**Vacuum glass lifting trolley: product brief**

**Who and why**
- Small glazing firms and joinery shops order from our catalogue. One or two fitters must fetch a heavy pane, wheel it through a building and set it in its frame.
- Sites often have no power, and nobody remembers to charge things.

**Volume and cost**
- 150 a year.
- Works cost: 2,800 euros or less.

**Load and handling**
- Panes up to 200 kg, from 1.25 m long and 0.4 m high. For long panes the grip spreads to at least 1.2 m.
- The grip holds twice the load on clean, dry glass.
- Middle of the grip: from 400 to 1,600 mm above the floor. A change of set-up between low and high work is fine, unloaded.
- Under load, the pane leans at least 5° forward and 10° back, and moves sideways at least 40 mm each way.
- It turns in its own plane and locks every quarter turn.
- Lifting a full load takes no more than 80 N at the hand.

**Moving about**
- Passes a 760 mm clear doorway with a pane on board.
- Stands a 5° side slope with a full load.
- Its parking brake holds it, fully loaded, on a ramp of 1 in 12.
- All its wheels stand on a van's tail lift 1,250 mm deep when it is empty.

**Mass**
- Ready for work: 300 kg or less.
- For a van ramp, one person can lighten it to 140 kg or less, lifting no piece above 20 kg.

**Environment and service**
- Building sites, rain, dust and kerbs.
- Fine adjustments fit a fitter's 3/8 inch square-drive ratchet.
- Wearing parts can be replaced with ordinary hand tools.

---

## What 200 kg in front of the wheels asks for

The pane hangs ahead of the front axle, so the trolley wants to tip over it. With the mast upright the glass is about 0.48 m ahead. The worst case is the drop arm fitted, the carriage at the top and 10° of forward tilt: the glass is then 0.647 m ahead, and 200 × 0.647 = 129 kg·m must be balanced within 300 kg of trolley.

The doorway sets the second case. A pane that is wider than 760 mm either way up cannot pass the opening crosswise, so it must travel along the trolley's side. That puts the load about 256 mm off the centre line.

## The choices that fix the layout

| Question | Options | Result |
|---|---|---|
| Balance | Ballast on a short chassis | Needs about 230 kg of ballast for the same balance, 340 kg or more in all: too heavy |
| | Long fixed chassis | 1,475 mm over the tyres: too long for the tail lift |
| | **Telescopic tail, 410 mm** | 1,065 mm pushed in; 150 kg of ballast is enough drawn out |
| Lift | Screw, 5 mm lead | About 167 turns for 834 mm |
| | Winch, one fall of rope | About 84 N at the crank before friction: too hard |
| | **Winch, two falls** | About 42 N before friction, 34 turns |
| Doorway | Pane carried in front | Does not fit |
| | **Head swings 90°** | Pane lies along the trolley |
| Tilt | Row of pin holes | Cannot be moved under load |
| | **Self-locking screw** | About 0.35° a turn |

Drawn out, the ballast gives 150 × 1.156 = 173 kg·m against 129. Pushed in, it gives only 112, so the rating plate on the chassis allows 100 kg home, 150 kg in the middle hole and 200 kg drawn out. A sprung catch stops the tail at the last hole.

The ballast is ten steel plates of 15 kg, five a side, which one person can hang on two studs. They are plain laser-cut plate, which suits the cost aim better than castings that need patterns.

## Mast, rope and drop arm

The mast is a 50 × 50 × 4 tube in S355. At the top of its socket the pane bends it with 1,962 N × 0.56 m = 1.1 kN·m; over 9.5 cm³ that is about 116 MPa. It is galvanised, because rollers would wear paint off.

The carriage runs on four steel rollers with needle bearings, and acetal pads guide it sideways. Pane, head and carriage weigh about 233 kg, so each rope fall carries 1.14 kN. A bought brake winch rated at 1,200 lb, or 5.3 kN, takes that easily, and its load brake holds the pane when the crank is released.

One carriage position cannot serve both ends of the height range. A bolted drop arm puts the grip at about 350 to 1,180 mm. With the swing yoke bolted straight to the carriage, the range is about 810 to 1,645 mm. The arm is a 30 × 60 × 6 tube. Leaning back 13°, it is bent by pane and head with about 1.0 kN·m; over 6.6 cm³ that gives about 150 MPa in S355. Its bolts bear on the thick wall, so there is no weld where it is bent most.

With the mast upright the trolley stands 1.94 m high and passes an ordinary 1.98 m door. A mast 130 mm longer would make it 2.07 m, and tilting that back would save only about 35 mm. A mast 20 mm shorter would lift the grip to just 1,602 mm with the pane upright, before the tyres squash. The mast has a single pin hole: the heights asked for need no raised setting, which would hang the pane farther ahead.

## Holding the tilt

The strut pin is 405 mm above the tilt axis. The worst pane moment, 1,962 N × 0.65 m, pulls the strut with about 3.1 kN, and the head's own weight adds to it. An M20 × 2.5 screw in a bronze nut has a lead angle of about 2.5°, against a friction angle of about 6° for greased bronze on steel, so it stays where it is left. Thrust bearings take the pull at the trunnion. The pinned coupling for the ratchet carries only torque.

In side carry the pane also twists the mast sideways with 1,962 × 0.256 = 0.5 kN·m. Two bushes 52 mm apart would see nearly 10 kN each. A brace to a third bush, 239 mm from the far one, brings this to about 2.1 kN.

## An axle that passes doors and still stands firm

Each front wheel runs on a stub axle that slides in a cross tube and is pinned in one of three holes. Width over the axle ends is 690 or 895 mm, or between the two. With 300 kg on a wheel at the wide setting, the tube sees 2.9 kN × 0.37 m = 1.07 kN·m, or 270 MPa. Mild steel would already yield, and kerbs add shocks, so tube and stubs are 42CrMo4.

The rear wheels stand close together on a steered fork that turns about 90° each way. A foot lever presses one bar into both rear tyres and passes over centre. The ramp asks for 470 × 9.81 × 0.083 = 383 N; drag is estimated at 700 N at 2.5 bar.

## Placing the pane to the millimetre

The head swings on a 22 mm pin between two lugs, and a sprung plunger locks it forward or sideways. The side shift hangs on a 20 mm hardened rod. The pane tries to tip the slide off it: 1,962 N × 0.189 m over 126 mm is 2.9 kN, which two track rollers share on a wear-steel rail. The rail wears, and welded on it could not be changed on site, so two M8 countersunk screws hold it to a seat on the swing tube. A lead screw moves the slide 2.5 mm a turn.

A 240 mm disc turns the beam and locks every 90°. The beam's ends draw out, so the span over the cups goes from 1,100 to 1,412 mm. Each 300 mm cup has its own hand pump mounted on it, which removes hoses. A sealed diameter of 290 mm at 68 kPa gives 4.5 kN a cup. With friction of 0.5, the two hold 4.5 kN against the 3.9 kN wanted.

## What each family is made of

| Pieces | Material | Process and what it asks |
|---|---|---|
| Chassis, drop arm, beam, swing yoke | S355; prop and small parts S235 | Sawn tube and laser-cut plate, welded, powder coated; bearing seats masked |
| Socket, winch arm, cup brackets | S355 and S235 | The same; deep channels are welded from flat plates |
| Mast | S355 | Sawn and drilled, hot-dip galvanised; rollers need play |
| Tail, fork, slide plate, disc, beam ends | S355; the ballast's side plates and small parts S235 | Sawn tube and laser-cut plate, welded, zinc plated |
| Cross tube, stub axles | 42CrMo4 | Turned |
| Tilt and shift screws | C45 | Turned, left bare and greased |
| Nuts and bushes | Phosphor bronze | Turned |
| Sheaves, slide blocks | Aluminium 6061 | Machined, anodised |
| Ballast | S235, 20 mm | Laser-cut, powder coated |

At 150 a year, saw, laser and lathe need no dedicated tools beyond simple welding jigs. Wheels, winch, cups, pumps, bearings and wire-lock pins are bought.

## Putting it together and keeping it going

1. Weld and coat the frames; press in the bushes.
2. Fit prop and tilt screw to the chassis; join it to socket and base; fit the front wheels.
3. Build the rear half with its fork, brake and tiller; slide in the tail.
4. Slide the carriage over the mast's foot, pin the mast, mount the winch and reeve the rope.
5. Fit the head, beam and cups, then hang the ballast.

The tilt nut unscrews with a pin spanner. Shims under the tiller's hub set the kingpin's end play. The slide blocks have grease nipples. There is no wiring; the lifting rope is the only working line.

## Check against the brief

| Target | Verdict |
|---|---|
| 200 kg | Met on balance with the tail drawn out; tips at an estimated 285 kg in the worst pose; proof load to be done |
| Pane size; spread 1.2 m | Met: 1,100 mm over the cups closed, 1,412 mm open, and 300 mm high |
| Grip twice the load | To be tested; the margin is thin: leaning 7° forward, the pane also pulls the cups off, which leaves about 4.25 kN against 3.9 kN. If friction proves lower than 0.46, the cups must grow |
| Grip height 400 to 1,600 mm | Met: about 350 to 1,645 mm in two set-ups, and 1,622 mm with the pane upright |
| Lean 5° and 10° | Met: 7° forward, 13° back |
| Side movement 40 mm | Met: 50 mm each way |
| Quarter-turn locks | Met: four plunger holes in the disc, 90° apart |
| 80 N at the crank | To be tested; estimated 58 N in side carry |
| 760 mm doorway | Met on a level floor, for panes up to about 1.3 m high as carried, which clear the front tyre with the grip below 1,000 mm: 690 mm wide, with the narrow track set before loading and the pane at the side, and 1.94 m high, for an ordinary 1.98 m door. Missed where the door is lower than about 1.96 m, since the mast stays up with a pane on board; empty, it can be taken out. Open until the buyer has named the lowest door and the tallest pane that must pass |
| 5° side slope | Missed at the narrow track: an estimated 4° with the grip at the top and 5.3° with the grip low, less about 1° for tyre squash and play |
| Ramp of 1 in 12 | Missed with the pane far forward: only (285 − 200) × 0.65 / 1.155 = 48 kg then rests on the rear tyres, less still facing down the ramp, and they slide. To be tested with the mast upright |
| Tail lift 1,250 mm | Met: 1,065 mm over the tyres |
| 300 kg; 140 kg lightened | Met as reckoned: 260 to 270 kg, and 110 to 120 kg without ballast; plates 15 kg each |
| Rain, dust and kerbs | Not shown: bellows cover the tilt screw, but the shift screw lies open and needs a cover or a wet, dusty trial; the kerb shock on top of the axle's 270 MPa has to be worked out before release |
| 3/8 inch ratchet | Met: tilt and shift screws both end in a 9.6 mm square socket |
| Ordinary hand tools | Missed for the pressed-in bushes and bearings, which need a press; the rail is screwed on |
| 2,800 euros | Not costed; stock tube, laser-cut plate and the bought winch, wheels and pumps serve it |

Two weak spots must still go. Side carry relies on the rating plate, not a lock: wide track and at most 5° of back tilt, which should stand 8°; the narrow track is for doorways on level floors with the grip below 1,000 mm. The brake has no adjuster, needs pumped tyres and cannot hold a ramp with the pane far forward.

To be done next. The model that follows has none of these changes yet, and all five hold up its release, as do the proof load and the tests still open in the table:

1. Move the parking brake to the front wheels, which carry 470 − 48 = 422 kg with the pane far forward. It must follow the sliding stub axles, have an adjuster and hold on soft tyres.
2. Add a side leg under the pane that springs out at least as far as the wide track and folds in for doorways only. Its reach at full back tilt has to be worked out, then tilt-tested.
3. Lock the winch, and the tilt screw, which can lift a pane too, until the tail is pinned fully drawn out, and keep that pin locked in while a pane hangs; a label alone now stops 200 kg from tipping the short trolley.
4. Try a draw bolt and spanners on every pressed-in bush and bearing.
5. Cost and weigh the trolley with all this.

design.py (build123d, millimetres) builds the pieces and their assembly, and ends with product, the parts list, where each made piece names the folder of its shop programs. Its other words: bodies: what moves as one, the first standing still; joins: how the copies of a body hold; joints: a tree, each at 0 in the pose drawn; stops: copies that meet at the end of a range; loops: pins that close a linkage; couples: gears, screws, belts and cables; followers: pushed along until they touch; rolls: how it runs on the floor; springs: their two ends; cables: drawn only; order: each copy with the way it comes from, and how far; show: about six seconds of the product at work; along: threaded on before the wire is fixed; pushed: stays until it is moved on; bends: pressed aside as the other moves; carries: the load of its use; yearly: how many are made in a year; spec: the ratings, loads, sizes and flows of such a product; drives: what moves each axis; tools: tool points with their payload. Part 1 of 4:

FILE: design.py
"""Counterweighted vacuum glazing trolley for panes of 200 kg, worked by hand."""
from functools import cache
from math import acos, asin, atan, atan2, cos, degrees, hypot, pi, radians, sin, sqrt, tan

from build123d import *


# x runs from the front axle toward the tiller. Tubes are (width, depth, wall, corner radius if not twice the wall), holes (x, y, diameter),
# turned pieces (diameter, length) step by step. Outlines are corners (x, y, radius) or, where named
# lobes, the circles that the edge runs round, with a negative radius for a hollow.
X, Y, Z = Vector(1, 0, 0), Vector(0, 1, 0), Vector(0, 0, 1)
m6_hole, m8_hole, m10_hole, m12_hole = 6.6, 9, 11, 13
pivot_hole, shoulder_hole, vent_hole, edge_break, press_fit, bearing_fit, shell_fit = 10.5, 10.1, 6, 0.5, 0.06, 0.02, 0.04
fork_play, sleeve_play = 0.8, 0.5  # of a tube and of a turned sleeve that is slid between two welded plates
eye_pin_d, eye_hole, eye_bush = 12, 12.1, (12, 14, 15)  # strut and cups rock on shoulder screws, in wrapped bushes
eye_steps = [(18, 59)]
eye_bore = [(eye_bush[1], eye_steps[0][1])]

mast_lean, swing_pose, shift_pose, steer_pose = -1.2, 90, -20, -5
beam_end_out = {1: 93, -1: 0}

# Ranges
tilt_range, shift_range, track_range, spine_range, span_range, swivel_range, steer_range, plunger_lift = 10, 50, 102.5, 410, 190, 13, 91, 12

# Wheels, 4.00-4
wheel_r, tyre_w, rim_r, hub_w, tread_blocks = 160, 100, 65, 70, 40
front_track, rear_track = 293, 108
journal_d, journal_l, linchpin_back, linchpin_hole = 19.98, 87, 10, 6.1
wheel_spacer_steps, wheel_spacer_bore = [(25, hub_w - 24)], [(20.5, hub_w - 24)]

# Base and front axle
cheek_t, cheek_y = 6, 38.5
stop_sleeve_d, stop_bolt_z = 16, 298
cheek_lobes = [(-116, 88, 8), (99, 88, 8), (99, 188, 8), (79, 212, 18), (38, 186, -8), (0, wheel_r, 31), (-47, 184, -8),
               (-27, 274, -18), (93, 313, 21), (-38, 330, 26), (-91, 310, 10), (-104, 244, 20)]
cheek_spare_holes = [(63, 313, pivot_hole), (93, 313, pivot_hole), (79, 212, 12), (-76, 318, 7)]
clamp_at, pad_screw_at, chassis_bolts = (-38, 319), (43, 309), [(58, 133), (95, 133)]
pad_t, pad_countersink, pad_lobes = 8, 18.4, [(-56, 300, 7), (*pad_screw_at, 15), (-38, 322, 18), (-58, 312, 7)]
floor_size, floor_x = (218, 2 * cheek_y, 6), -9
clamp_boss_d, clamp_boss_l = 20, 12
cross_tube, cross_tube_l, cross_hole, track_pin_y, stub_d = (40, 4.5), 490, 40.5, 170, 30
collar_steps, collar_bore = [(60, 18)], [(cross_hole, 18)]
tread_t, tread_size, tread_slope, tread_post, tread_post_at, tread_post_z = 5, (125, 82), 12, (25, 2), (95, 90), (175, 350)
tread_foot_corners = [(42, 116, 6), (112, 116, 6), (112, 200 + 70 * tan(radians(tread_slope)), 0), (42, 200, 0)]

# Chassis
foot_tube, foot_from, foot_z = (50, 60, 4), 42, 133
foot_sleeve_d, foot_sleeve_l = 20, 2 * cheek_y - sleeve_play
rake_tube, rake_angle, rake_top_x = (100, 60, 4), 49, 366
rating_size, rating_along, rivet_d, rivet_edge = (110, 80, 1), 132, 3, 5
guide_tube, guide_to, spine_z, spine_pin_x, spine_pin_d = (60, 60, 4), 640, 385, 565, 12
post_tube, post_x, post_top, trunnion_z, post_window = (50, 50, 3), 449, 608, 568, 38
prop_tube, prop_pivot, prop_fold, prop_above, prop_below, prop_lock = (50, 50, 2.5), (519, 298), 51, 32, 292, 42
prop_foot_size, prop_stop_size, prop_cheek_t = (60, 60, 4), (37, 60, 5), 5
prop_cheek_lobes = [(*prop_pivot, 30), (546, 373, 3), (492, 373, 3)]
pivot_sleeve_steps, pivot_sleeve_bore = [(16, 59)], [(pivot_hole, 59)]

# Tilt strut: a self-locking M20 screw in a bronze nut, between two thrust bearings 51102
# A pane pulls on it with up to 4 kN. Threads carry that from boss to nut and from screw to bearing nut; the coupling and its pin take only torque.
strut_tube, strut_ahead, strut_to, strut_pin = (50, 4), 20, 244, (75, 405)
tilt_thread, tilt_lead, screw_journal, end_collar_l = 20, 2.5, 14.95, 18
nut_thread, nut_pitch, thread_relief, nut_lock_back, spanner_hole, spanner_r = 36, 2, 4, 28, 5, 16
tilt_nut_steps = [(strut_tube[0], 6), (nut_thread, 24), (33, 10)]
strut_boss_steps = [(41.7, 4), (strut_tube[0], 44)]
trunnion_size, thrust_size = (25, 40, 43), (15, 28, 9)
trunnion_seat, trunnion_groove, trunnion_lock_y, trunnion_lock = 12, (10, 5.4), 15, (5, 16)
trunnion_cap_steps = [(22, 3), (16, 3.9), (trunnion_seat - bearing_fit, 13.5)]
tail_thread, tail_pitch, tail_inset, tail_washer, bearing_nut = 14, 1.5, 1, (15, 28, 2.5), (21, 7)
coupling_d, coupling_l, coupling_square, coupling_pin_z, cross_pin_d, stop_pin_d = 22, 55, 9.6, 12, 5, 6
coupling_hole, coupling_seat, coupling_gap = 12, 30, 0.5
screw_tail = [(tail_thread, 12.5), (coupling_hole - 0.05, 24)]
coupling_bore = [(coupling_hole, coupling_seat), (coupling_square, coupling_l - coupling_seat)]
coupling_from = screw_tail[0][1] - tail_inset + coupling_gap
bellows_cuff, bellows_neck, bellows_folds = 16, 18, 12

# Mast socket and winch arm, measured from the front axle along the mast
socket_tube, socket_from, socket_to, mast_pin_z, mast_pin_d = (60, 60, 4), 36, 500, 346, 16
lug_t, lug_seat, lug_lobes = 12, 44, [(0, 0, 32), (30, socket_from, 0), (-30, socket_from, 0)]
tilt_bush_steps, tilt_bush_bore = [(55, 8), (lug_seat + press_fit, 16)], [(40.3, 24)]
socket_collar_t, socket_collar_corners = 8, [(-40, -38, 8), (57, -38, 2), (57, 38, 2), (-40, 38, 8)]
brace_tube, brace_top, brace_slope, brace_to = (20, 40, 2.5), 105, 19, 205
brace_eye_lobes, brace_strip_size, brace_pad_size = [lug_lobes[0], (19, 54, 6), (-19, 54, 6)], (105, 24, 3), (52, 44, 10)
arm_t, arm_back_x, arm_knee, arm_top = 4, 201, 767, 922
arm_corners = [(20, 294, 2), (33, 284, 2), (202, 379, 4), (193, 420, 0), (171, 480, 2), (180, 494, 2), (arm_back_x, arm_knee, 0),
               (arm_back_x, arm_top, 2), (176, arm_top, 4), (118, 808, 10), (111, 730, 30), (60, 584, 20), (58, socket_to, 0),
               (20, socket_to, 0), (20, 469, 2), (37, 469, 2), (37, 419, 2), (20, 419, 2), (20, 388, 2), (37, 388, 2), (37, 328, 2), (20, 328, 2)]
arm_windows = [[(130, 677, 6), (166, 677, 6), (171, 745, 6), (154, 745, 6)],
               [(99, 557, 8), (158, 557, 8), (165, 648, 8), (120, 648, 8), (101, 587, 10)]]
arm_round_window, arm_spare_holes = (116, 449, 56), [(77, 389, 10), (79, 373, 10), (67, 446, 9), (183, 402, 9)]
seat_t, cap_t, cap_w, cap_top, cap_bolt_at, cap_spare_hole = 6, 3, 75, 928, (141, 792), (168, 827, 8)
winch_x, winch_z, winch_bolts = 208, 899, (812, 908)
cap_corners = [(winch_x, arm_knee, 0), (winch_x, cap_top, 0), (174, cap_top + 2, 4), (115, 814, 10), (113, arm_knee + 4, 3)]
cap_skirt_t, cap_seam_z, cap_top_l, cap_sleeve_d, tether_hole = 1.5, 835, 27, 14, 5
cap_skirt_corners = [cap_corners[0], (winch_x, cap_seam_z, 0), (126, cap_seam_z, 1), *cap_corners[3:]]

# Mast and its head
mast_tube, mast_from, mast_to, mast_out = (50, 50, 4), socket_from, 1723, 250  # it stands on the lugs, and is drawn out upward
head_bolts, anchor_at, head_sheave_at, keeper_at, head_plate_t = [(0, 1647), (0, 1697)], (34, 1764), (89, 1731), (45, 1735), 4
head_plate_lobes = [(*head_bolts[0], 19), (56, 1703, -10), (*head_sheave_at, 17), (*anchor_at, 17), (0, 1702, 19)]
sheave_d, sheave_w, sheave_groove, rope_d, rope_r = 80, 22, 3, 5, 36.5
axle_d, axle_spacer_d, axle_hole = 14.98, 20, 15.3  # each sheave runs on two 6002 bearings over a through axle
spacer_d, rope_guide_t, rope_guide_w, rope_guide_drop = 16, 3, 34, 70
nipple_steps, nipple_bore = [(18, 7), (11.69, 14)], [(7, 21)]
guard_wire, guard_d, guard_l, guard_coils = 1.2, 14, 648, 79
guard_clip = (7, 0.6)  # clamps the guard's closed end coils on the nipple, against the pull of its tether

# Carriage
carriage_t, carriage_y, carriage_bottom, carriage_sheave_at = 5, 30 + fork_play / 2, 954, (68, 1263)
# With the plates bolted down on the drop arm, pads and rollers still clear the largest galvanised mast, 50.6, by 0.6 and 0.4
pad_play, roller_play, roller_d = 1.2, 1, 27.6
roller_x = (mast_tube[0] + roller_play + roller_d) / 2
rollers, side_pads_z, carriage_knob_z = [(-roller_x, 968), (roller_x, 968), (roller_x, 1214), (-roller_x, 1139)], (977, 1197), 1094
carriage_lobes = [(*rollers[0], 14), (*rollers[1], 14), (50, 992, -8), (62, 1130, -20), (*carriage_sheave_at, 18), (-64, 1158, 0),
                  (-71, 1146, 12), (-77, 1024, 11)]
carriage_window, bridge_size, bridge_x = (-12, 1064, 42), (120, 2 * carriage_y, 10), 31
clamp_pitch, clamp_stud = 1.5, 35  # the carriage knob stands one turn off the mast
needle_size = (16, 22, 16)  # each steel roller carries up to 4.8 kN on two needle bearings HK1616
roller_steps, roller_bore = [(roller_d, 59)], [(needle_size[1], 22), (17, 15), (needle_size[1], 22)]
side_pad_hole = 10
side_pad_steps = [(36, carriage_y - (fork_play + mast_tube[1] + pad_play) / 2), (side_pad_hole + press_fit, 4.5)]
lift_up, top_stop_t, top_stop_y, top_stop_size = 388, 4, 13, (18, 30)  # the upper rear roller meets two lugs before the sheaves touch

# Drop arm and swing yoke, measured from the middle of the swing axis. With the drop arm the cups go from 340 to 1,170 high;
# without it the yoke bolts to the same three holes of the carriage, and they go from 800 to 1,640.
yoke_at, yoke_lean = (-221, 623), 3
# 200 kg bend the hot-finished tube with 1,010 N m, 155 MPa
drop_tube, drop_x, drop_from, drop_to, drop_bolts = (30, 60, 6, 9), 123, 10, 540, (412, 440, 522)
drop_cheek_t, drop_window, yoke_bolts = 6, (82, 22, 38), [(51, 58), (51, -24)]
drop_cheek_corners = [(37, -38, 10), (111, -38, 4), (136, 4, 4), (136, 76, 3), (37, 76, 10)]
yoke_t, yoke_back_x, yoke_low, yoke_high, yoke_side_t = 8, 30, -83, 92, 6
yoke_side_corners = [(yoke_back_x, yoke_low, 0), (46, yoke_low, 0), (66, -62, 6), (66, 68, 6), (50, yoke_high, 0), (yoke_back_x, yoke_high, 0)]
yoke_spare_holes, swing_lock_r = [(51, -52, m10_hole), (51, 24, m10_hole)], 62
yoke_peg_d, yoke_peg_l, yoke_peg_at = 8, 12, (37, 14)
swing_pin_d, swing_pin_hex, swing_pin_head = 21.94, 30, 10
m16_neck = 13  # root of the thread relief, DIN 76
bush_seat = 25
bush_steps, bush_bore = [(36, 2.9), (bush_seat + press_fit, 20)], [(22.08, 22.9)]

# Index plungers
plunger_hole, plunger_barrel_d, swing_barrel_l, disc_barrel_l, barrel_roof = 16.5, 22, 56, 57, 6
plunger_steps, plunger_thread_l = [(16, 30), (10.5, 26.5), (8, 38)], 24
plunger_spring_wire, plunger_spring_d, plunger_spring_l, plunger_spring_free = 1.2, 14.5, 38.5, 52

# Swing head and side shift; the cups face -x
swing_tube_d, swing_tube_z, index_t, index_r = 45, (-80, 88.5), 8, 76
swing_over, index_heel = 3, 20  # the stops lie 3 degrees beyond both locks, and stand 1.1 off the yoke when the plunger is in
rod_d, rod_seat, rod_l, rod_at, rod_sleeve_d = 20, 20.03, 452, (-67, 52), 35
# Each block has the outline and the four M6 holes of a long 20 mm shaft housing, SC20L; a screw is pulled with 0.8 kN at most
block_size, block_bevel, block_y, block_screw_pitch, block_flutes = (40, 54, 96), (9, 12), 128, (70, 40), (8, 3, 1)
slide_bush_seat, slide_bush_bore, slide_bush_l = 26, 20.25, 16  # short, so that they follow the rod's sag of 0.5 degrees
wiper_l, block_countersink, screw_sunk = 4, 13.9, 0.24
slide_rib = (22, 5)  # keeps the slide plate flat, and lines up the two blocks
shift_at, shift_thread, shift_lead, nut_housing_d, shift_nut_d, shift_nut_l = (-63, -42), 18, 2.5, 32, 24, 30
# A needle track roller KR32, good for 8.5 kN at rest, takes up to 2.7 kN and presses on the hard rail with 720 MPa
web_t, rail_t, rail_x, rail_half, rail_stock, cam_roller_y, cam_roller_size = 10, 12, -54, 95, 0.4, 35, (32, 14)
rail_seat_t, rail_screws = 8, [(-37, 14), (-37, -14)]
cam_stud, cam_stud_pitch, cam_stud_thread, cam_collar, roller_nut = (12, 25), 1.5, 14, (23, 0.6), (18, 6)
slide_x, slide_t, ear_y, ear_t, ear_seat, shelf_z, shelf_t = -87, 8, 92, 12, 20, -81.6, 10
slide_corners = [(-62, -92, 8), (62, -92, 8), (106, -57, 4), (122, -12, 10), (176, 24, 4), (176, 82, 2),
                 (-176, 82, 2), (-176, 24, 4), (-122, -12, 10), (-106, -57, 4)]
screw_bush_steps, screw_bush_bore = [(26, 1.8), (ear_seat + press_fit, ear_t - 0.4)], [(15.1, ear_t + 1.4)]
screw_collar_l, boss_d, boss_l = 16, 38, 20

# Rotation disc, beam and cups
disc_d, disc_t, disc_lock_r, disc_window_r, disc_spoke, thrust_plate_d, thrust_plate_t = 240, 8, 105, (65, 90), 56, 178, 2
axle_head, axle_head_seat = (34, 4), 34.5  # the head is sunk in the disc and carries the pull; its weld only keeps it from turning
beam_tube, beam_l, beam_x, beam_bolt_y, beam_pin_y, beam_pin_d, beam_lug_t = (40, 40, 3.5), 640, -126, 98, 278, 8, 6
face_t, face_mid, face_end, face_flat, face_window, face_windows_y = 4, 68, 42, 210, (28, 20), (-265, -155, 0, 155, 265)
# The slotted tail of a beam end straddles the beam's bolt, and is still 162 inside at full span
end_tube, end_from, end_to, end_settings, end_plug_t, swivel_y = (32, 32, 3), 2, 376, (0, 93, 156), 15, 350
cup_d, cup_face, cup_offset, cup_back, cup_plate_t = 300, 130, 50, 42, 4
cover_gathers = 36
cup_screws = [(s * a, b) for s in (1, -1) for a, b in ((32, -76), (45, 0), (32, 76))]
bracket_t, bracket_w, bracket_l, bracket_boss, bracket_lip, bracket_tie, bracket_tie_at = 5, 70, 48, (22, 5), (52, 7, 4), (20, 4), 58
pump_z, pump_d, pump_l, pump_stroke, pump_port = 70, 35, 124, 28, -59
pump_rib_x, pump_rib = 17, (18, 18, 2)
spigot_d, spigot_l, spigot_groove, o_ring = 10, 8, (7.6, 2), (7.5, 1.5)  # the O-ring is squeezed 20%
valve_top, valve_block, release_pivot, release_t, release_spring_z = 100, 6, (-75, 82), 3, 93  # the release valve on the pump's closed end

# Spine, ballast and steering
spine_tube, spine_from, kingpin_x, spine_stop_size = (50, 50, 3), 77, 745, (40, 30, 6)
catch_at, catch_hole, catch_drop = (590, 398), 7, 4  # a sprung pin in the guide's far wall drops into the spine at the last hole
carrier_tube, carrier_z, carrier_end_t, carrier_side_size = (60, 60, 4), (343, 557), 15, (100, 210, 8)
kingpin_d, kingpin_hole, kingpin_below, kingpin_seat = 29.94, 30, 8, 36
kingpin_bush_steps, kingpin_bush_bore = [(46, 2.9), (kingpin_seat + press_fit, 20)], [(30.08, 22.9)]
# The shims under the tiller's hub are picked from 0.2, 0.5 and 1 thick, none to 6 in all, to leave 0.2 to 0.5 of end play with its bolt in
kingpin_shim, kingpin_shims = (30.2, 42, 1), 3
stud_d, studs_z, stud_spigot, weight_hole, weight_slot = 20, (368, 522), (16, 7), 22, 27
# For side carry the rating plate asks for the wide track and 5 degrees of back tilt at most. It then tips on no less
# than 8 degrees, at any lift, shift and steering. The narrow track is for doorways on a level floor, with the cups under 1,000: there it is 5.3 degrees.
weight_t, weights_a_side = 20, 5
weight_corners = [(-142, 327, 16), (164, 327, 16), (164, 573, 12), (-30, 573, 32), (-30, 638, 32), (124, 638, 8), (119, 665, 10),
                  (90, 698, 14), (-89, 698, 14), (-142, 633, 14)]
fork_tube, fork_z, fork_top_t, rear_axle_d, kingpin_top = (50, 50, 4), (128, 280), 45, 25, 624
fork_foot_t, axle_screw_y, axle_screw_l = 8, 13, 30
tiller_tube, tiller_z, tiller_to, tiller_pivot_x, tiller_hub = (40, 40, 3), 601, 230, 260, (50, 40)
tiller_lean, tiller_lock_r, tiller_below, tiller_l, tiller_cheek_t, tiller_gap = 29, 84, 16, 475, 5, tiller_tube[1]
stem_tube = (35, 35, 3)
tiller_cheek_corners = [(-86, -23, 2), (20, -25, 4), (73, 61, 4), (52, 88, 30), (8, 106, 30), (-16, 102, 14), (-48, 27, 4), (-86, 25, 2)]
tiller_window, tiller_back_size, tiller_stop_size = (-3, 47, 40), (70, tiller_gap, 5), (56, tiller_gap, 4)
bar_tube, bar_below_top, bar_r, bar_rise, grip_l = (22, 2), 22, 33, 2, 108
bar_straights, bar_bends = (112, 34, 110), (70, 90)

# Parking brake: lifting the pedal drives the bar along two slots, 12 into both tyres, by an eccentric track that ends behind a hump of 1.6.
# At 2.5 bar it drags with about 700 N, and with 500 N on bald tyres; the loaded trolley needs 385 N on a ramp of 1 in 12.
# The slots point at the axle and hold the bar by its flats, so the tyres' drag cannot work on the lever, whichever way they turn.
brake_pivot, pedal_at, brake_way, brake_off_r, brake_on_r = (171, 237), (213, 163), 29, 173, 156
cam_throw, cam_past, cam_rim, cam_overrun, brake_play, brake_stop_d, pedal_rim = 17, 18, 13.5, 4, 0.4, 8, 14
brake_bar_d, brake_bar_l, brake_flats, pedal_l, brake_lever_t, brake_ear_t, brake_ear_y, brake_pin_hole = 16, 264, 13, 210, 6, 5, 10, 10.3
brake_ear_corners = [(fork_tube[0] / 2, 150, 0), (174, 184, 14), (188, 220, 20), (188, 246, 14), (160, 274, 12), (fork_tube[0] / 2, 274, 0)]
brake_bridge_size = (104, 2 * brake_ear_y, 4)

# Winch: 1,200 lb, 4.2 to 1, with a load brake; measured from its foot under the drum axis
drum_x, gear_module, gear_teeth, pinion_teeth, gear_shift, shaft_way = 94, 3, 42, 10, 0.45, 227.5
drum_r, barrel_r, coil_r, crank_l, crank_way = 64, 25, 32.5, 210, 248
drum_flanges, drum_sleeve_d = (-29, 21.5), 14


def polar(r, angle, about=(0, 0)):
    return about[0] + r * cos(radians(angle)), about[1] + r * sin(radians(angle))


def sight(start, end):
    """How far and which way one point lies from another."""
    return hypot(end[0] - start[0], end[1] - start[1]), degrees(atan2(end[1] - start[1], end[0] - start[0])) % 360


def turn(point, angle):
    """A point of the side view, leant back by an angle about the origin."""
    x, z = point
    return x * cos(radians(angle)) + z * sin(radians(angle)), z * cos(radians(angle)) - x * sin(radians(angle))


def strut_span(lean):
    """From the strut's pin on the mast to the trunnion."""
    x, z = turn(strut_pin, lean)
    return post_x - x, trunnion_z - wheel_r - z


# Sizes that follow from those above
catch_lean = radians(tilt_range + 0.5)  # the stop sleeve catches the mast when the strut is unbolted
stop_bolt_at = (-(socket_tube[0] / 2 + stop_sleeve_d / 2 + (stop_bolt_z - wheel_r) * sin(catch_lean)) / cos(catch_lean), stop_bolt_z)
strut_l, strut_short, strut_long = (hypot(*strut_span(lean)) for lean in (mast_lean, tilt_range, -tilt_range))
tilt_nut_l = sum(length for _, length in tilt_nut_steps)
thrust_reach = trunnion_size[0] / 2 + thrust_size[2]
screw_collar_reach = round(strut_short - strut_to - tilt_nut_steps[0][1], 1)
tilt_screw_reach = round(strut_long - strut_to + tilt_nut_l - tilt_nut_steps[0][1], 1) + end_collar_l
strut_boss_l = sum(length for _, length in strut_boss_steps)
strut_boss_bore = [(nut_thread + 0.5, strut_boss_l - tilt_nut_steps[1][1] - 1), (nut_thread, tilt_nut_steps[1][1] + 1 - thread_relief), (nut_thread + 0.5, thread_relief)]
tilt_screw_steps = [(screw_journal, end_collar_l), (tilt_thread, tilt_screw_reach - end_collar_l - screw_collar_reach),
                    (screw_journal, screw_collar_reach + thrust_reach - tail_inset), *screw_tail]
stub_steps = [(stub_d, front_track - hub_w / 2 - 4), (rear_axle_d, 4), (journal_d, journal_l)]
rear_axle_steps = [(journal_d, journal_l), (rear_axle_d, 2 * rear_track - hub_w), (journal_d, journal_l)]
mast_pin_steps = [(25, 5), (mast_pin_d - 0.2, socket_tube[1] + linchpin_back + 4.5)]
swing_pin_steps = [(round(swing_pin_hex / cos(pi / 6), 1), swing_pin_head), (swing_pin_d, yoke_high - yoke_low + 2 * yoke_t), (16, 27)]
disc_x = slide_x - slide_t - thrust_plate_t
disc_axle_steps = [axle_head, (swing_pin_d, disc_t - axle_head[1] + thrust_plate_t + boss_l + 3.1), (16, 25)]
swing_pin_relief, disc_axle_relief = ((m16_neck, thread_relief, steps[0][1] + steps[1][1] + thread_relief / 2) for steps in (swing_pin_steps, disc_axle_steps))
shift_screw_steps = [(screw_journal, ear_t + 2 + screw_collar_l), (shift_thread, 2 * ear_y), (screw_journal, ear_t + 2 - tail_inset), *screw_tail]
kingpin_steps = [(kingpin_d, kingpin_top - fork_z[1] + kingpin_below)]
stud_steps = [stud_spigot, (stud_d, weights_a_side * weight_t - 4)]
stack_from = carrier_tube[1] / 2 + carrier_side_size[2]
rake_low, rake_high = foot_z + foot_tube[0] / 2, spine_z - guide_tube[0] / 2
rake_run, rake_half = 1 / tan(radians(rake_angle)), rake_tube[0] / 2 / sin(radians(rake_angle))
rake_low_x = rake_top_x - (rake_high - rake_low) * rake_run
guide_from = rake_top_x - rake_half + guide_tube[0] / 2 * rake_run
drop_holes = [tuple(a + b for a, b in zip(yoke_at, turn((drop_x, z), yoke_lean))) for z in drop_bolts]
prop_locks = [polar(prop_lock, 270 - angle, prop_pivot) for angle in (0, prop_fold)]
brake_bar_at, brake_bar_on = (polar(r, brake_way, (0, wheel_r)) for r in (brake_off_r, brake_on_r))
(off_reach, off_way), (on_reach, on_way), (pedal_reach, pedal_way) = sight(brake_pivot, brake_bar_at), sight(brake_pivot, brake_bar_on), sight(brake_bar_at, pedal_at)
cam_r = sqrt(on_reach ** 2 + cam_throw ** 2 - 2 * on_reach * cam_throw * cos(radians(cam_past)))
cam_way = off_way - degrees(acos((off_reach ** 2 + cam_throw ** 2 - cam_r ** 2) / (2 * off_reach * cam_throw)))
brake_swing = on_way + cam_past - cam_way
cam_centre, cam_end = polar(cam_throw, cam_way, brake_pivot), polar(on_reach, on_way - brake_swing, brake_pivot)
# One pin stops the lever both ways: off by its lower edge, on by the rim of its head
edge_way, stop_gap = pedal_way + degrees(asin((cam_rim - pedal_rim) / pedal_reach)), cam_rim + brake_stop_d / 2
edge_from = polar(stop_gap, edge_way - 90, brake_bar_at)
heel_reach, heel_way = sight(edge_from, polar(cam_throw, cam_way + brake_swing, brake_pivot))
heel_aside = heel_reach * sin(radians(heel_way - edge_way))
brake_stop_at = polar(sqrt(heel_reach ** 2 - heel_aside ** 2) + sqrt((cam_r + stop_gap) ** 2 - heel_aside ** 2), edge_way, edge_from)
shaft_at = polar(gear_module * (gear_teeth + pinion_teeth) / 2, shaft_way, (drum_x, 0))
rope_run = (winch_x + drum_x + coil_r - head_sheave_at[0] - rope_r, winch_z - head_sheave_at[1])
cap_top_x = winch_x - cap_t - cap_top_l / 2
rope_lean = degrees(atan2(rope_run[0], -rope_run[1]))
bracket_back = (end_tube[0] / 2 + bracket_l / 2 * sin(radians(swivel_range))) / cos(radians(swivel_range)) + bracket_t
bracket_deep = bracket_back + cup_face - cup_back - cup_plate_t
bracket_holes = [(0, bracket_back), (-10, bracket_deep - 28)]
bellows_from = strut_to + 4
bellows_l = strut_l - trunnion_size[0] / 2 - bellows_from


# ---------------------------------------------------------------- sketches and stock shapes

def rounded(corners):
    """A face through corners, each with its radius."""
    points, ends = [Vector(c[0], c[1]) for c in corners], []
    for k, corner in enumerate(corners):
        here, r = points[k], corner[2] if len(corner) > 2 else 0
        back, on = (points[k - 1] - here).normalized(), (points[(k + 1) % len(points)] - here).normalized()
        cut = r / tan(acos(back.dot(on)) / 2)
        ends.append((here + back * cut, -back, here + on * cut))
    return closed(ends)


def lobed(lobes):
    """A face whose edge runs anticlockwise round circles."""
    ways = [atan2(b[1] - a[1], b[0] - a[0]) + asin((a[2] - b[2]) / hypot(b[0] - a[0], b[1] - a[1])) for a, b in zip(lobes, [*lobes[1:], lobes[0]])]
    rim = lambda lobe, way: Vector(lobe[0] + lobe[2] * sin(way), lobe[1] - lobe[2] * cos(way))
    return closed([(rim(lobe, ways[k - 1]), Vector(cos(ways[k - 1]), sin(ways[k - 1])), rim(lobe, ways[k])) for k, lobe in enumerate(lobes)])


def closed(ends):
    """Joins arcs, given by start, heading and end, with straight lines."""
    edges = []
    for (start, heading, end), following in zip(ends, [*ends[1:], ends[0]]):
        if (end - start).length > 1e-6:
            edges.append(Edge.make_tangent_arc(start, heading, end))
        edges.append(Edge.make_line(end, following[0]))
    face = Face(Wire(edges))
    return face if face.normal_at().Z > 0 else -face


def oblong(length, width, r=0, about=(0, 0)):
    return rounded([(about[0] + a * length / 2, about[1] + b * width / 2, r) for a, b in ((-1, -1), (1, -1), (1, 1), (-1, 1))])


def disc(d, about=(0, 0)):
    return Face(Wire(Edge.make_circle(d / 2, Plane((*about, 0)))))


def keyhole(x, y, d):
    """A round window with a notch at its lower rear."""
    with BuildSketch() as window:
        with Locations((x, y)):
            Circle(d / 2)
        with Locations(Location(polar(d / 2, -45, (x, y)), -45)):
            SlotOverall(14, 6.5)
    return window.sketch


def plate(outline, thick, holes=(), windows=()):
    """A flat piece lying on z = 0."""
    with BuildPart() as piece:
        with BuildSketch():
            add(outline)
            for window in windows:
                add(window, mode=Mode.SUBTRACT)
            for x, y, d in holes:
                with Locations((x, y)):
                    Circle(d / 2, mode=Mode.SUBTRACT)
        extrude(amount=thick)
    return piece.part


def strip(size, holes=(), r=0):
    return plate(oblong(size[0], size[1], r), size[2], holes)


def drilled(blank, holes):
    """Cross holes (z, diameter, way) right through a piece that stands along z; a fourth number drills from the axis out, one wall only."""
    with BuildPart() as piece:
        add(blank)
        for z, d, way, *start in holes:
            with BuildSketch(Plane((0, 0, z), z_dir=way).offset(start[0] if start else -100)):
                Circle(d / 2)
            extrude(amount=200, mode=Mode.SUBTRACT)
    return piece.part


def box_section(width, depth, wall, corner=None):
    return width, depth, wall, corner or 2 * wall


def tube(section, length, holes=(), mitres=(0, 0)):
    """Box section (width, depth, wall) or round tube (diameter, wall) from z = 0 up, with its ends mitred about y."""
    with BuildPart() as piece:
        with BuildSketch(Plane.XY.offset(-section[0])):
            if len(section) > 2:
                width, depth, wall, corner = box_section(*section)
                RectangleRounded(width, depth, corner)
                RectangleRounded(width - 2 * wall, depth - 2 * wall, corner - wall, mode=Mode.SUBTRACT)
            else:
                Circle(section[0] / 2)
                Circle(section[0] / 2 - section[1], mode=Mode.SUBTRACT)
        extrude(amount=length + 2 * section[0])
        for z, mitre, keep in zip((0, length), mitres, (Keep.TOP, Keep.BOTTOM)):
            split(bisect_by=Plane((0, 0, z), z_dir=(-sin(radians(mitre)), 0, cos(radians(mitre)))), keep=keep)
    return drilled(piece.part, holes)


def contour(steps, inward=1):
    """Radius and height along a stepped shaft (or, with inward = -1, a bore), with each open edge broken."""
    points, z = [], 0
    for k, (d, length) in enumerate(steps):
        for end, other, way in ((z, k - 1, 1), (z + length, k + 1, -1)):
            proud = not 0 <= other < len(steps) or inward > 0 and d - steps[other][0] > 3 * edge_break
            corner = [(d / 2 - inward * edge_break, end), (d / 2, end + way * edge_break)] if proud else [(d / 2, end)]
            points += corner[::way]
        z += length
    return points


def revolved(profile):
    """A piece turned about z from corners (radius, height, rounding)."""
    with BuildPart() as piece:
        with BuildSketch(Plane.XZ):
            add(rounded(profile))
        revolve(axis=Axis.Z)
    return piece.part


def turned(steps, bore=None):
    length = sum(step for _, step in steps)
    return revolved(contour(steps) + (contour(bore, -1)[::-1] if bore else [(0, length), (0, 0)]))


def grooved(steps, root, wide, middle):
    """A turned piece with one square groove."""
    with BuildPart() as piece:
        add(turned(steps))
        with BuildSketch(Plane.XY.offset(middle)):
            Circle(root)
            Circle(root / 2, mode=Mode.SUBTRACT)
        extrude(amount=wide / 2, both=True, mode=Mode.SUBTRACT)
    return piece.part


def ring(outer, inner, length):
    return turned([(outer, length)], [(inner, length)])


# ---------------------------------------------------------------- base and front axle

def make_base_cheek():
    holes = [(0, wheel_r, cross_hole), (*stop_bolt_at, m10_hole), (*pad_screw_at, m8_hole), (*clamp_at, pivot_hole), *cheek_spare_holes]
    return plate(lobed(cheek_lobes), cheek_t, holes + [(*at, m12_hole) for at in chassis_bolts])


def make_clamp_boss():
    return ring(clamp_boss_d, 10, clamp_boss_l)


def make_base_floor():
    return strip(floor_size)


def make_axle_collar():
    return drilled(turned(collar_steps, collar_bore), [(collar_steps[0][1] / 2, 8, X, 0)])


def socket_pad(face):
    """The acetal pad on which the socket slides, countersunk on one face."""
    with BuildPart() as pad:
        add(plate(lobed(pad_lobes), pad_t, [(*stop_bolt_at, stop_sleeve_d + 0.6)]))
        with Locations(Plane((*pad_screw_at, pad_t * (face > 0)), z_dir=Z * face)):
            CounterSinkHole(m8_hole / 2, pad_countersink / 2, pad_t, 90)
    return pad.part


def make_near_socket_pad():
    return socket_pad(-1)


def make_far_socket_pad():
    return socket_pad(1)


def make_stop_sleeve():
    return ring(stop_sleeve_d, pivot_hole, 2 * cheek_y - sleeve_play)


cross_tube_steps, cross_tube_bore = [(cross_tube[0], cross_tube_l)], [(cross_tube[0] - 2 * cross_tube[1], cross_tube_l)]


def make_cross_tube():
    return drilled(turned(cross_tube_steps, cross_tube_bore), [(cross_tube_l / 2 + s * track_pin_y, beam_pin_d + 0.5, X) for s in (1, -1)])


def make_stub_axle():
    """Its journal takes two 6004 bearings; three cross holes set the track."""
    settings = [(track_pin_y - k * track_range / 2, beam_pin_d + 0.5, X) for k in range(3)]
    return drilled(turned(stub_steps), [*settings, (sum(step for _, step in stub_steps) - linchpin_back, linchpin_hole, Y)])


def make_wheel_spacer():
    return turned(wheel_spacer_steps, wheel_spacer_bore)


def make_tread_foot():
    return plate(rounded(tread_foot_corners), tread_t, [(*at, m12_hole) for at in chassis_bolts])


def make_tread_plate():
    post = ((tread_post_at[0] - tread_foot_corners[0][0]) / cos(radians(tread_slope)) + 0.5, tread_post_at[1] - cheek_y - cheek_t)
    return plate(oblong(*tread_size, 6, (tread_size[0] / 2, tread_size[1] / 2)), tread_t, [(*post, tread_post[0] + 1.8)])


def make_tread_post():
    return tube(tread_post, tread_post_z[1] - tread_post_z[0])


# ---------------------------------------------------------------- chassis and prop

def make_chassis_foot():
    length = rake_low_x + rake_half - foot_tube[0] / 2 * rake_run - foot_from
    holes = [(x - foot_from, foot_sleeve_d, Y) for x, _ in chassis_bolts] + [(rake_low_x - foot_from, vent_hole, X, 0)]
    return tube(foot_tube, length, holes, (0, 90 - rake_angle))


def make_foot_sleeve():
    return ring(foot_sleeve_d, m12_hole, foot_sleeve_l)


rivets = [(a * (rating_size[0] / 2 - rivet_edge), b * (rating_size[1] / 2 - rivet_edge)) for a in (1, -1) for b in (1, -1)]
rating_seat = Plane((0, -rake_tube[1] / 2, rating_along), x_dir=Z, z_dir=-Y)


def make_chassis_rake():
    with BuildPart() as rake:
        add(tube(rake_tube, (rake_high - rake_low) / sin(radians(rake_angle)), mitres=(rake_angle - 90, rake_angle - 90)))
        with Locations(rating_seat), Locations(*rivets):
            Hole(rivet_d / 2, 2 * rake_tube[2])
    return rake.part


def make_rating_plate():
    """Carries the load chart; its lettering is left off."""
    return strip(rating_size, [(*at, rivet_d + 0.4) for at in rivets], 3)


def make_spine_guide():
    with BuildPart() as guide:
        add(tube(guide_tube, guide_to - guide_from, [(spine_pin_x - guide_from, spine_pin_d + 0.5, Y)], (90 - rake_angle, 0)))
        with Locations(Plane((catch_at[1] - spine_z, -guide_tube[1] / 2, catch_at[0] - guide_from), z_dir=-Y)):
            Hole(5, 2 * guide_tube[2])
    return guide.part


def make_tilt_post():
    foot = spine_z + guide_tube[0] / 2
    return tube(post_tube, post_top - foot, [(trunnion_z - foot, post_window, X), (trunnion_z - foot, trunnion_cap_steps[1][0] + 0.5, Y)])


def make_prop_cheek():
    return plate(lobed(prop_cheek_lobes), prop_cheek_t, [(*prop_pivot, pivot_hole)])


def make_prop_lock_plate():
    lobes = [(*prop_locks[1], 13), (*prop_locks[0], 13), (535, 275, 14), *prop_cheek_lobes[1:], (480, 346, -9), (462, 322, 13)]
    return plate(lobed(lobes), prop_cheek_t, [(*prop_pivot, pivot_hole), (462, 322, 8.4), *[(*at, 8.4) for at in prop_locks]])


def make_prop_stop():
    return strip(prop_stop_size)


def make_prop_leg():
    return tube(prop_tube, prop_above + prop_below, [(prop_below, spacer_d, Y), (prop_below - prop_lock, 8.4, Y, 0)])


def make_prop_foot():
    return strip(prop_foot_size, r=5)


def make_pivot_sleeve():
    return turned(pivot_sleeve_steps, pivot_sleeve_bore)


def make_eye_sleeve():
    return turned(eye_steps, eye_bore)


# ---------------------------------------------------------------- tilt strut

def make_trunnion():
    """Stands along z, where one reamed hole seats both pivot pins; the screw passes along x."""
    middle = trunnion_size[2] / 2
    locks = [(middle + s * trunnion_lock_y, trunnion_lock[0], -Y, 0) for s in (1, -1)]
    return drilled(plate(oblong(*trunnion_size[:2]), trunnion_size[2], [(0, 0, trunnion_seat)]), [(middle, thrust_size[0], X), *locks])


trunnion_cap_y = trunnion_size[2] / 2 + trunnion_cap_steps[0][1] + trunnion_cap_steps[1][1]


def make_trunnion_cap():
    """A headed pivot pin: its pilot carries 2 kN in the trunnion, its shoulder sets the side play, and a set screw in its groove keeps it in."""
    return grooved(trunnion_cap_steps, *trunnion_groove, trunnion_cap_y - trunnion_lock_y)


def make_tilt_screw():
    return drilled(turned(tilt_screw_steps), [(end_collar_l / 2, stop_pin_d, X), (tilt_screw_reach + thrust_reach + coupling_from + coupling_pin_z, cross_pin_d, X)])


def make_end_collar():
    """Stops the nut at full forward tilt."""
    return drilled(ring(thrust_size[1], thrust_size[0], end_collar_l), [(end_collar_l / 2, stop_pin_d, X)])


def make_thrust_collar():
    """Passes the screw's thrust to the bearing, and stops the nut at full back tilt."""
    return ring(thrust_size[1], thrust_size[0], screw_collar_reach - thrust_reach)


def make_drive_coupling():
    """Slides and turns on the screw's plain end until their cross holes meet; takes the square of a 3/8 inch ratchet, ISO 1174."""
    with BuildPart() as coupling:
        add(turned([(coupling_d, coupling_l)], coupling_bore))
        with BuildSketch(Plane.XY.offset(coupling_seat)):
            Rectangle(coupling_square + 0.02, coupling_square + 0.02)
        extrude(amount=coupling_l - coupling_seat, mode=Mode.SUBTRACT)
    return drilled(coupling.part, [(coupling_pin_z, cross_pin_d, X)])


def make_strut_tube():
    return tube(strut_tube, strut_ahead + strut_to - strut_boss_steps[1][1], [(strut_ahead, eye_steps[0][0], Y)])


def make_strut_boss():
    return drilled(turned(strut_boss_steps, strut_boss_bore), [(strut_boss_l - nut_lock_back, 6, Y, 0)])


def make_tilt_nut():
    """A pin spanner takes it out of the boss, together with the screw and its end collar."""
    with BuildPart() as nut:
        add(turned(tilt_nut_steps, [(tilt_thread, tilt_nut_l)]))
        with Locations(*[Plane((s * spanner_r, 0, 0), z_dir=-Z) for s in (1, -1)]):
            Hole(spanner_hole / 2, 4)
    return nut.part


# ---------------------------------------------------------------- socket and winch arm

def make_mast_socket():
    return tube(socket_tube, socket_to - socket_from, [(mast_pin_z - socket_from, mast_pin_d + 0.5, Y)])


def make_pivot_lug():
    return plate(lobed(lug_lobes), lug_t, [(0, 0, lug_seat)])


def make_tilt_bush():
    return turned(tilt_bush_steps, tilt_bush_bore)


def make_socket_collar():
    opening = socket_tube[0] - 2 * socket_tube[2]
    return plate(rounded(socket_collar_corners), socket_collar_t, windows=[oblong(opening, opening, socket_tube[2])])


def make_brace():
    return tube(brace_tube, (brace_to - socket_tube[1] / 2) / cos(radians(brace_slope)), mitres=(-brace_slope, -brace_slope))


def make_brace_eye():
    """Bored in line with the two lugs, for a third bush."""
    return plate(lobed(brace_eye_lobes), lug_t, [(0, 0, lug_seat)])


def make_brace_strip():
    return strip(brace_strip_size, r=3)


def make_brace_pad():
    return strip(brace_pad_size, r=6)


def make_arm_side():
    holes = [(*strut_pin, eye_hole), (*cap_bolt_at, cap_sleeve_d), *arm_spare_holes]
    return plate(rounded(arm_corners), arm_t, holes, [keyhole(*arm_round_window), *map(rounded, arm_windows)])


def make_arm_web():
    return strip((arm_knee - arm_corners[5][1], socket_tube[1], arm_t))


def make_winch_seat():
    middle = (arm_knee + 4 + arm_top) / 2
    return strip((arm_top - arm_knee - 4, socket_tube[1], seat_t), [(z - middle, 0, m10_hole) for z in winch_bolts])


def make_cap_side():
    # The cap is too deep to fold and is welded from plates
    return plate(rounded(cap_corners), cap_t, [(*cap_bolt_at, m8_hole), cap_spare_hole])


def make_cap_skirt():
    return plate(rounded(cap_skirt_corners), cap_skirt_t, [(*cap_bolt_at, m8_hole), cap_spare_hole])


def make_cap_top():
    """The guard's tether is crimped under its hole."""
    return strip((cap_top_l, cap_w - 2 * cap_t, cap_t), [(0, 0, tether_hole)])


def make_cap_sleeve():
    return ring(cap_sleeve_d, m8_hole, socket_tube[1] + 2 * arm_t)


def make_cap_back():
    return strip((cap_top - arm_knee, cap_w - 2 * cap_t, cap_t), [(z - (cap_top + arm_knee) / 2, 0, m10_hole) for z in winch_bolts])


# ---------------------------------------------------------------- mast, head and carriage

def make_mast():
    holes = [(mast_pin_z - mast_from, mast_pin_d + 0.5, Y)] + [(z - mast_from, spacer_d, Y) for _, z in head_bolts]
    return tube(mast_tube, mast_to - mast_from, holes)


def make_mast_pin():
    return drilled(turned(mast_pin_steps), [(sum(length for _, length in mast_pin_steps) - linchpin_back, linchpin_hole, Y)])


def make_head_plate():
    holes = [(*at, pivot_hole) for at in (*head_bolts, anchor_at, head_sheave_at)] + [(*keeper_at, m6_hole)]
    return plate(lobed(head_plate_lobes), head_plate_t, holes)


def make_top_stop():
    face, foot = mast_tube[0] / 2, rollers[2][1] + roller_steps[0][0] / 2 + lift_up
    deep, high = top_stop_size
    return plate(rounded([(face, foot), (face + deep, foot, 1), (face + deep, foot + 6, 3), (face, foot + high)]), top_stop_t)


def make_mast_sleeve():
    """Keeps the bolt from crushing the tube; it is welded in and dressed flush."""
    return ring(spacer_d, pivot_hole, mast_tube[1])


bearing_w = 9
sheave_bore = [(28, sheave_w / 2 - bearing_w), (32 - bearing_fit, sheave_w / 2 + bearing_w)]  # seat of two 6002 bearings


def make_sheave():
    root, middle = rope_r - rope_d / 2 + sheave_groove, sheave_w / 2
    with BuildPart() as sheave:
        add(turned([(sheave_d, sheave_w)], sheave_bore))
        with BuildSketch(Plane.XZ):
            SlotCenterPoint((root + 10, middle), (root, middle), 2 * sheave_groove)
        revolve(axis=Axis.Z, mode=Mode.SUBTRACT)
    return sheave.part


guide_y = mast_tube[1] / 2 - rope_guide_t - sleeve_play
head_axle_l, carriage_axle_l = mast_tube[1] - 0.2, 2 * carriage_y - sleeve_play
head_spacer_l, carriage_spacer_l = guide_y - bearing_w - 0.2, carriage_axle_l / 2 - bearing_w - 0.15


def make_head_axle():
    """The head plates are clamped on its ends; the rope guide swings on it."""
    return ring(axle_d, pivot_hole, head_axle_l)


def make_carriage_axle():
    return ring(axle_d, pivot_hole, carriage_axle_l)


def make_head_spacer():
    return ring(axle_spacer_d, axle_hole, head_spacer_l)


def make_carriage_spacer():
    return ring(axle_spacer_d, axle_hole, carriage_spacer_l)


def make_guide_side():
    # The rope guide is too deep to fold and is welded from three plates
    half = rope_guide_w / 2
    corners = [(-half, 0), (half, 0), (half, 16, 6), (-rope_r - 1, rope_guide_drop + 23, 13), (-rope_r - 22, rope_guide_drop + 1, 13), (-half, 20, 6)]
    return plate(rounded(corners), rope_guide_t, [(-rope_r, rope_guide_drop, axle_hole)])


def make_guide_web():
    """The rope runs through it."""
    return strip((rope_guide_w, 2 * guide_y, rope_guide_t), [(0, 0, 8)])


def make_guard_nipple():
    return turned(nipple_steps, nipple_bore)


def coil_spring(outer, wire, length):
    return plate(disc(outer), length, [(0, 0, outer - 2 * wire)])


def make_rope_guard():
    return coil_spring(guard_d, guard_wire, guard_l)


def make_carriage_plate():
    holes = [(*at, pivot_hole) for at in (*rollers, *drop_holes, carriage_sheave_at)] + [(0, z, side_pad_hole) for z in side_pads_z]
    return plate(lobed(carriage_lobes), carriage_t, holes, [keyhole(*carriage_window)])


def make_carriage_bridge():
    return strip(bridge_size, [(bridge_size[0] / 2 - 30, 0, 10)])


def make_roller():
    return turned(roller_steps, roller_bore)


def make_roller_sleeve():
    """Its hard, ground skin is the needles' inner race."""
    return ring(needle_size[0], pivot_hole, carriage_axle_l)


def make_side_pad():
    return turned(side_pad_steps)


def make_drop_arm():
    """Its wall bears the bolts without sleeves, so nothing is welded where it is bent most."""
    return tube(drop_tube, drop_to - drop_from, [(z - drop_from, pivot_hole, Y) for z in drop_bolts])

def make_drop_cheek():
    return plate(rounded(drop_cheek_corners), drop_cheek_t, [(*at, m10_hole) for at in yoke_bolts], [keyhole(*drop_window)])


# ---------------------------------------------------------------- swing yoke and head

yoke_gap = drop_tube[1] - 2 * yoke_side_t - fork_play


def make_yoke_side():
    return plate(rounded(yoke_side_corners), yoke_side_t, [(*at, spacer_d) for at in yoke_bolts] + yoke_spare_holes)


def make_yoke_back():
    return strip((yoke_high - yoke_low, yoke_gap, yoke_t))


def make_yoke_top():
    lobes = [(-swing_lock_r, 0, 19), (-2, -10, 20), (46, -26, 4), (46, 26, 4), (-2, 10, 20)]
    return plate(lobed(lobes), yoke_t, [(0, 0, 22), (-swing_lock_r, 0, plunger_hole)])


def make_yoke_bottom():
    return plate(rounded([(-30, -30, 28), (46, -30, 3), (46, 30, 3), (-30, 30, 28)]), yoke_t, [(0, 0, 22)])


def make_yoke_sleeve():
    return ring(spacer_d, pivot_hole, yoke_gap + 2 * yoke_side_t)


def make_yoke_peg():
    return plate(disc(yoke_peg_d), yoke_peg_l)


def make_swing_pin():
    with BuildPart() as pin:
        add(grooved(swing_pin_steps, *swing_pin_relief))
        with BuildSketch():
            RegularPolygon(swing_pin_hex / 2, 6, major_radius=False)
        extrude(amount=sum(length for _, length in swing_pin_steps), mode=Mode.INTERSECT)
    return pin.part


def make_bush():
    return turned(bush_steps, bush_bore)


def barrel_bore(length):
    return [(plunger_hole, length - barrel_roof), (8.4, barrel_roof)]


def make_swing_barrel():
    return turned([(plunger_barrel_d, swing_barrel_l)], barrel_bore(swing_barrel_l))


def make_disc_barrel():
    return turned([(plunger_barrel_d, disc_barrel_l)], barrel_bore(disc_barrel_l))


def make_plunger():
    return turned(plunger_steps)


def make_plunger_spring():
    return coil_spring(plunger_spring_d, plunger_spring_wire, plunger_spring_l)


swing_tube_l, rod_sleeve_l = swing_tube_z[1] - swing_tube_z[0], 2 * (block_y - block_size[2] / 2 - shift_range)


def make_swing_tube():
    return ring(swing_tube_d, bush_seat, swing_tube_l)


def make_index_plate():
    """Its two shoulders meet the yoke's back a little beyond either lock."""
    front = [turn((-reach, -yoke_back_x), swing_over) for reach in (index_r, index_heel)]
    flank = [turn((yoke_back_x, reach), -swing_over) for reach in (index_heel, index_r)]
    with BuildSketch() as quadrant:
        Circle(index_r)
        add(rounded([*front, (0, -28), (28, -28, 27.9), (28, 0), *flank, (-index_r - 1, index_r + 1)]), mode=Mode.INTERSECT)
    return plate(quadrant.sketch, index_t, [(0, 0, swing_tube_d + 0.3), (-swing_lock_r, 0, plunger_hole), (0, swing_lock_r, plunger_hole)])


def make_head_web():
    back, top, bottom = -swing_tube_d / 2, swing_tube_z[1] - index_t, swing_tube_z[0] + rail_t + rail_seat_t
    corners = [(back, bottom), (back, top), (rod_at[0] + 12, top), (rod_at[0] + 12, 32), (-40, 22, 6), (back - 10, 22, 4), (back - 10, -26, 4),
               (shift_at[0] + 9, -26), (shift_at[0] + 9, -58), (rail_x + 4, bottom)]
    return plate(rounded(corners), web_t, [(*rod_at, rod_sleeve_d), (*shift_at, nut_housing_d)])


def make_rod_sleeve():
    """Its set screw is reached through a hole of the index plate."""
    return drilled(ring(rod_sleeve_d, rod_seat, rod_sleeve_l), [(rod_sleeve_l / 2, 8, X, 0)])


def make_guide_rod():
    return turned([(rod_d, rod_l)])


def make_nut_housing():
    return ring(nut_housing_d, shift_nut_d, shift_nut_l)


def make_shift_nut():
    return ring(shift_nut_d + press_fit, shift_thread, shift_nut_l)


def make_rail(stock=0):
    """Its running edge is ground, and the blank has stock there; its countersunk screws lie flush below."""
    corners = [(rail_x - stock, -rail_half), (-42, -rail_half, 4), (-34, -26, 6), (-4, -29, 20), (29, -29, 28)]
    with BuildPart() as rail:
        add(plate(rounded(corners + [(x, -y, *r) for x, y, *r in reversed(corners)]), rail_t, [(0, 0, swing_tube_d + 0.3)]))
        with Locations(*[Plane((*at, 0), z_dir=-Z) for at in rail_screws]):
            CounterSinkHole(m8_hole / 2, pad_countersink / 2, rail_t, 90)
    return rail.part


def make_rail_seat():
    """Welded round the swing tube, and tapped for the rail's two screws."""
    corners = [(-46, -25, 4), (-4, -29, 20), (29, -29, 28)]
    holes = [(0, 0, swing_tube_d + 0.3)] + [(*at, 8) for at in rail_screws]
    return plate(rounded(corners + [(x, -y, r) for x, y, r in reversed(corners)]), rail_seat_t, holes)


# ---------------------------------------------------------------- slide, disc, beam and cup brackets

block_holes = [(a * block_screw_pitch[0] / 2, b * block_screw_pitch[1] / 2) for a in (1, -1) for b in (1, -1)]
block_screws = [(s * block_y + along, rod_at[1] + up) for s in (1, -1) for along, up in block_holes]
block_thread_deep, cam_roller_x = 16, rail_x - cam_roller_size[0] / 2
nipple_z = block_size[2] / 2


def make_slide_plate():
    """The blocks' countersunk screws centre it, and lie flush under the disc."""
    with BuildPart() as piece:
        add(plate(rounded(slide_corners), slide_t, [(0, 0, boss_d + 0.2), (disc_lock_r, 0, plunger_hole)]))
        with Locations(*[Plane((*at, 0), z_dir=-Z) for at in block_screws]):
            CounterSinkHole(m6_hole / 2, block_countersink / 2, slide_t, 90)
    return piece.part


def make_slide_rib():
    return strip((slide_rib[0], 2 * block_y + block_size[2], slide_rib[1]), r=1)


block_outline = [(a * block_size[0] / 2 - cut_x, b * (block_size[1] / 2 - cut_y)) for a, b, cut_x, cut_y in
                 ((-1, -1, 0, 0), (1, -1, block_bevel[0], 0), (1, -1, 0, block_bevel[1]), (1, 1, 0, block_bevel[1]), (1, 1, block_bevel[0], 0), (-1, 1, 0, 0))]
block_outline[3:3] = [(block_size[0] / 2 - block_flutes[2] * (t == 0), s * block_flutes[0] + t * block_flutes[1] / 2) for s in (-1, 1) for t in (-1, 0, 1)]


def slide_block(top):
    """Holds a bronze bush and a wiper, with a grease nipple between them in its top face; its -x face lies on the slide plate."""
    with BuildPart() as block:
        add(plate(rounded(block_outline), block_size[2], [(0, 0, slide_bush_seat)]))
        with BuildSketch(Plane.YZ.offset(-block_size[0] / 2)):
            with Locations(*[(up, block_size[2] / 2 + along) for along, up in block_holes]):
                Circle(3)
        extrude(amount=block_thread_deep, mode=Mode.SUBTRACT)
    return drilled(block.part, [(nipple_z, 6, top, 0)])


def make_left_slide_block():
    return slide_block(-Y)


def make_right_slide_block():
    return slide_block(Y)


def make_slide_bush():
    return ring(slide_bush_seat + press_fit, slide_bush_bore, slide_bush_l)


def make_disc_boss():
    return ring(boss_d, bush_seat, boss_l)


def make_screw_ear():
    return plate(lobed([(slide_x, shift_at[1] - 15, 0), (*shift_at, 16), (slide_x, shift_at[1] + 29, 0)]), ear_t, [(*shift_at, ear_seat)])


def make_roller_shelf():
    corners = [(slide_x, -52, 0), (rail_x - 2, -52, 10), (rail_x - 2, 52, 10), (slide_x, 52, 0)]
    return plate(rounded(corners), shelf_t, [(cam_roller_x, s * cam_roller_y, cam_stud[0]) for s in (1, -1)])


def make_shift_screw():
    ends = (screw_collar_l / 2, shift_screw_steps[0][1] + 2 * ear_y + ear_t + 2 + coupling_from + coupling_pin_z)
    return drilled(turned(shift_screw_steps), [(z, cross_pin_d, X) for z in ends])


def make_screw_bush():
    return turned(screw_bush_steps, screw_bush_bore)


def make_screw_collar():
    return drilled(ring(coupling_d, thrust_size[0], screw_collar_l), [(screw_collar_l / 2, cross_pin_d, X)])


def make_thrust_plate():
    return plate(disc(thrust_plate_d), thrust_plate_t, [(0, 0, 22.3)])
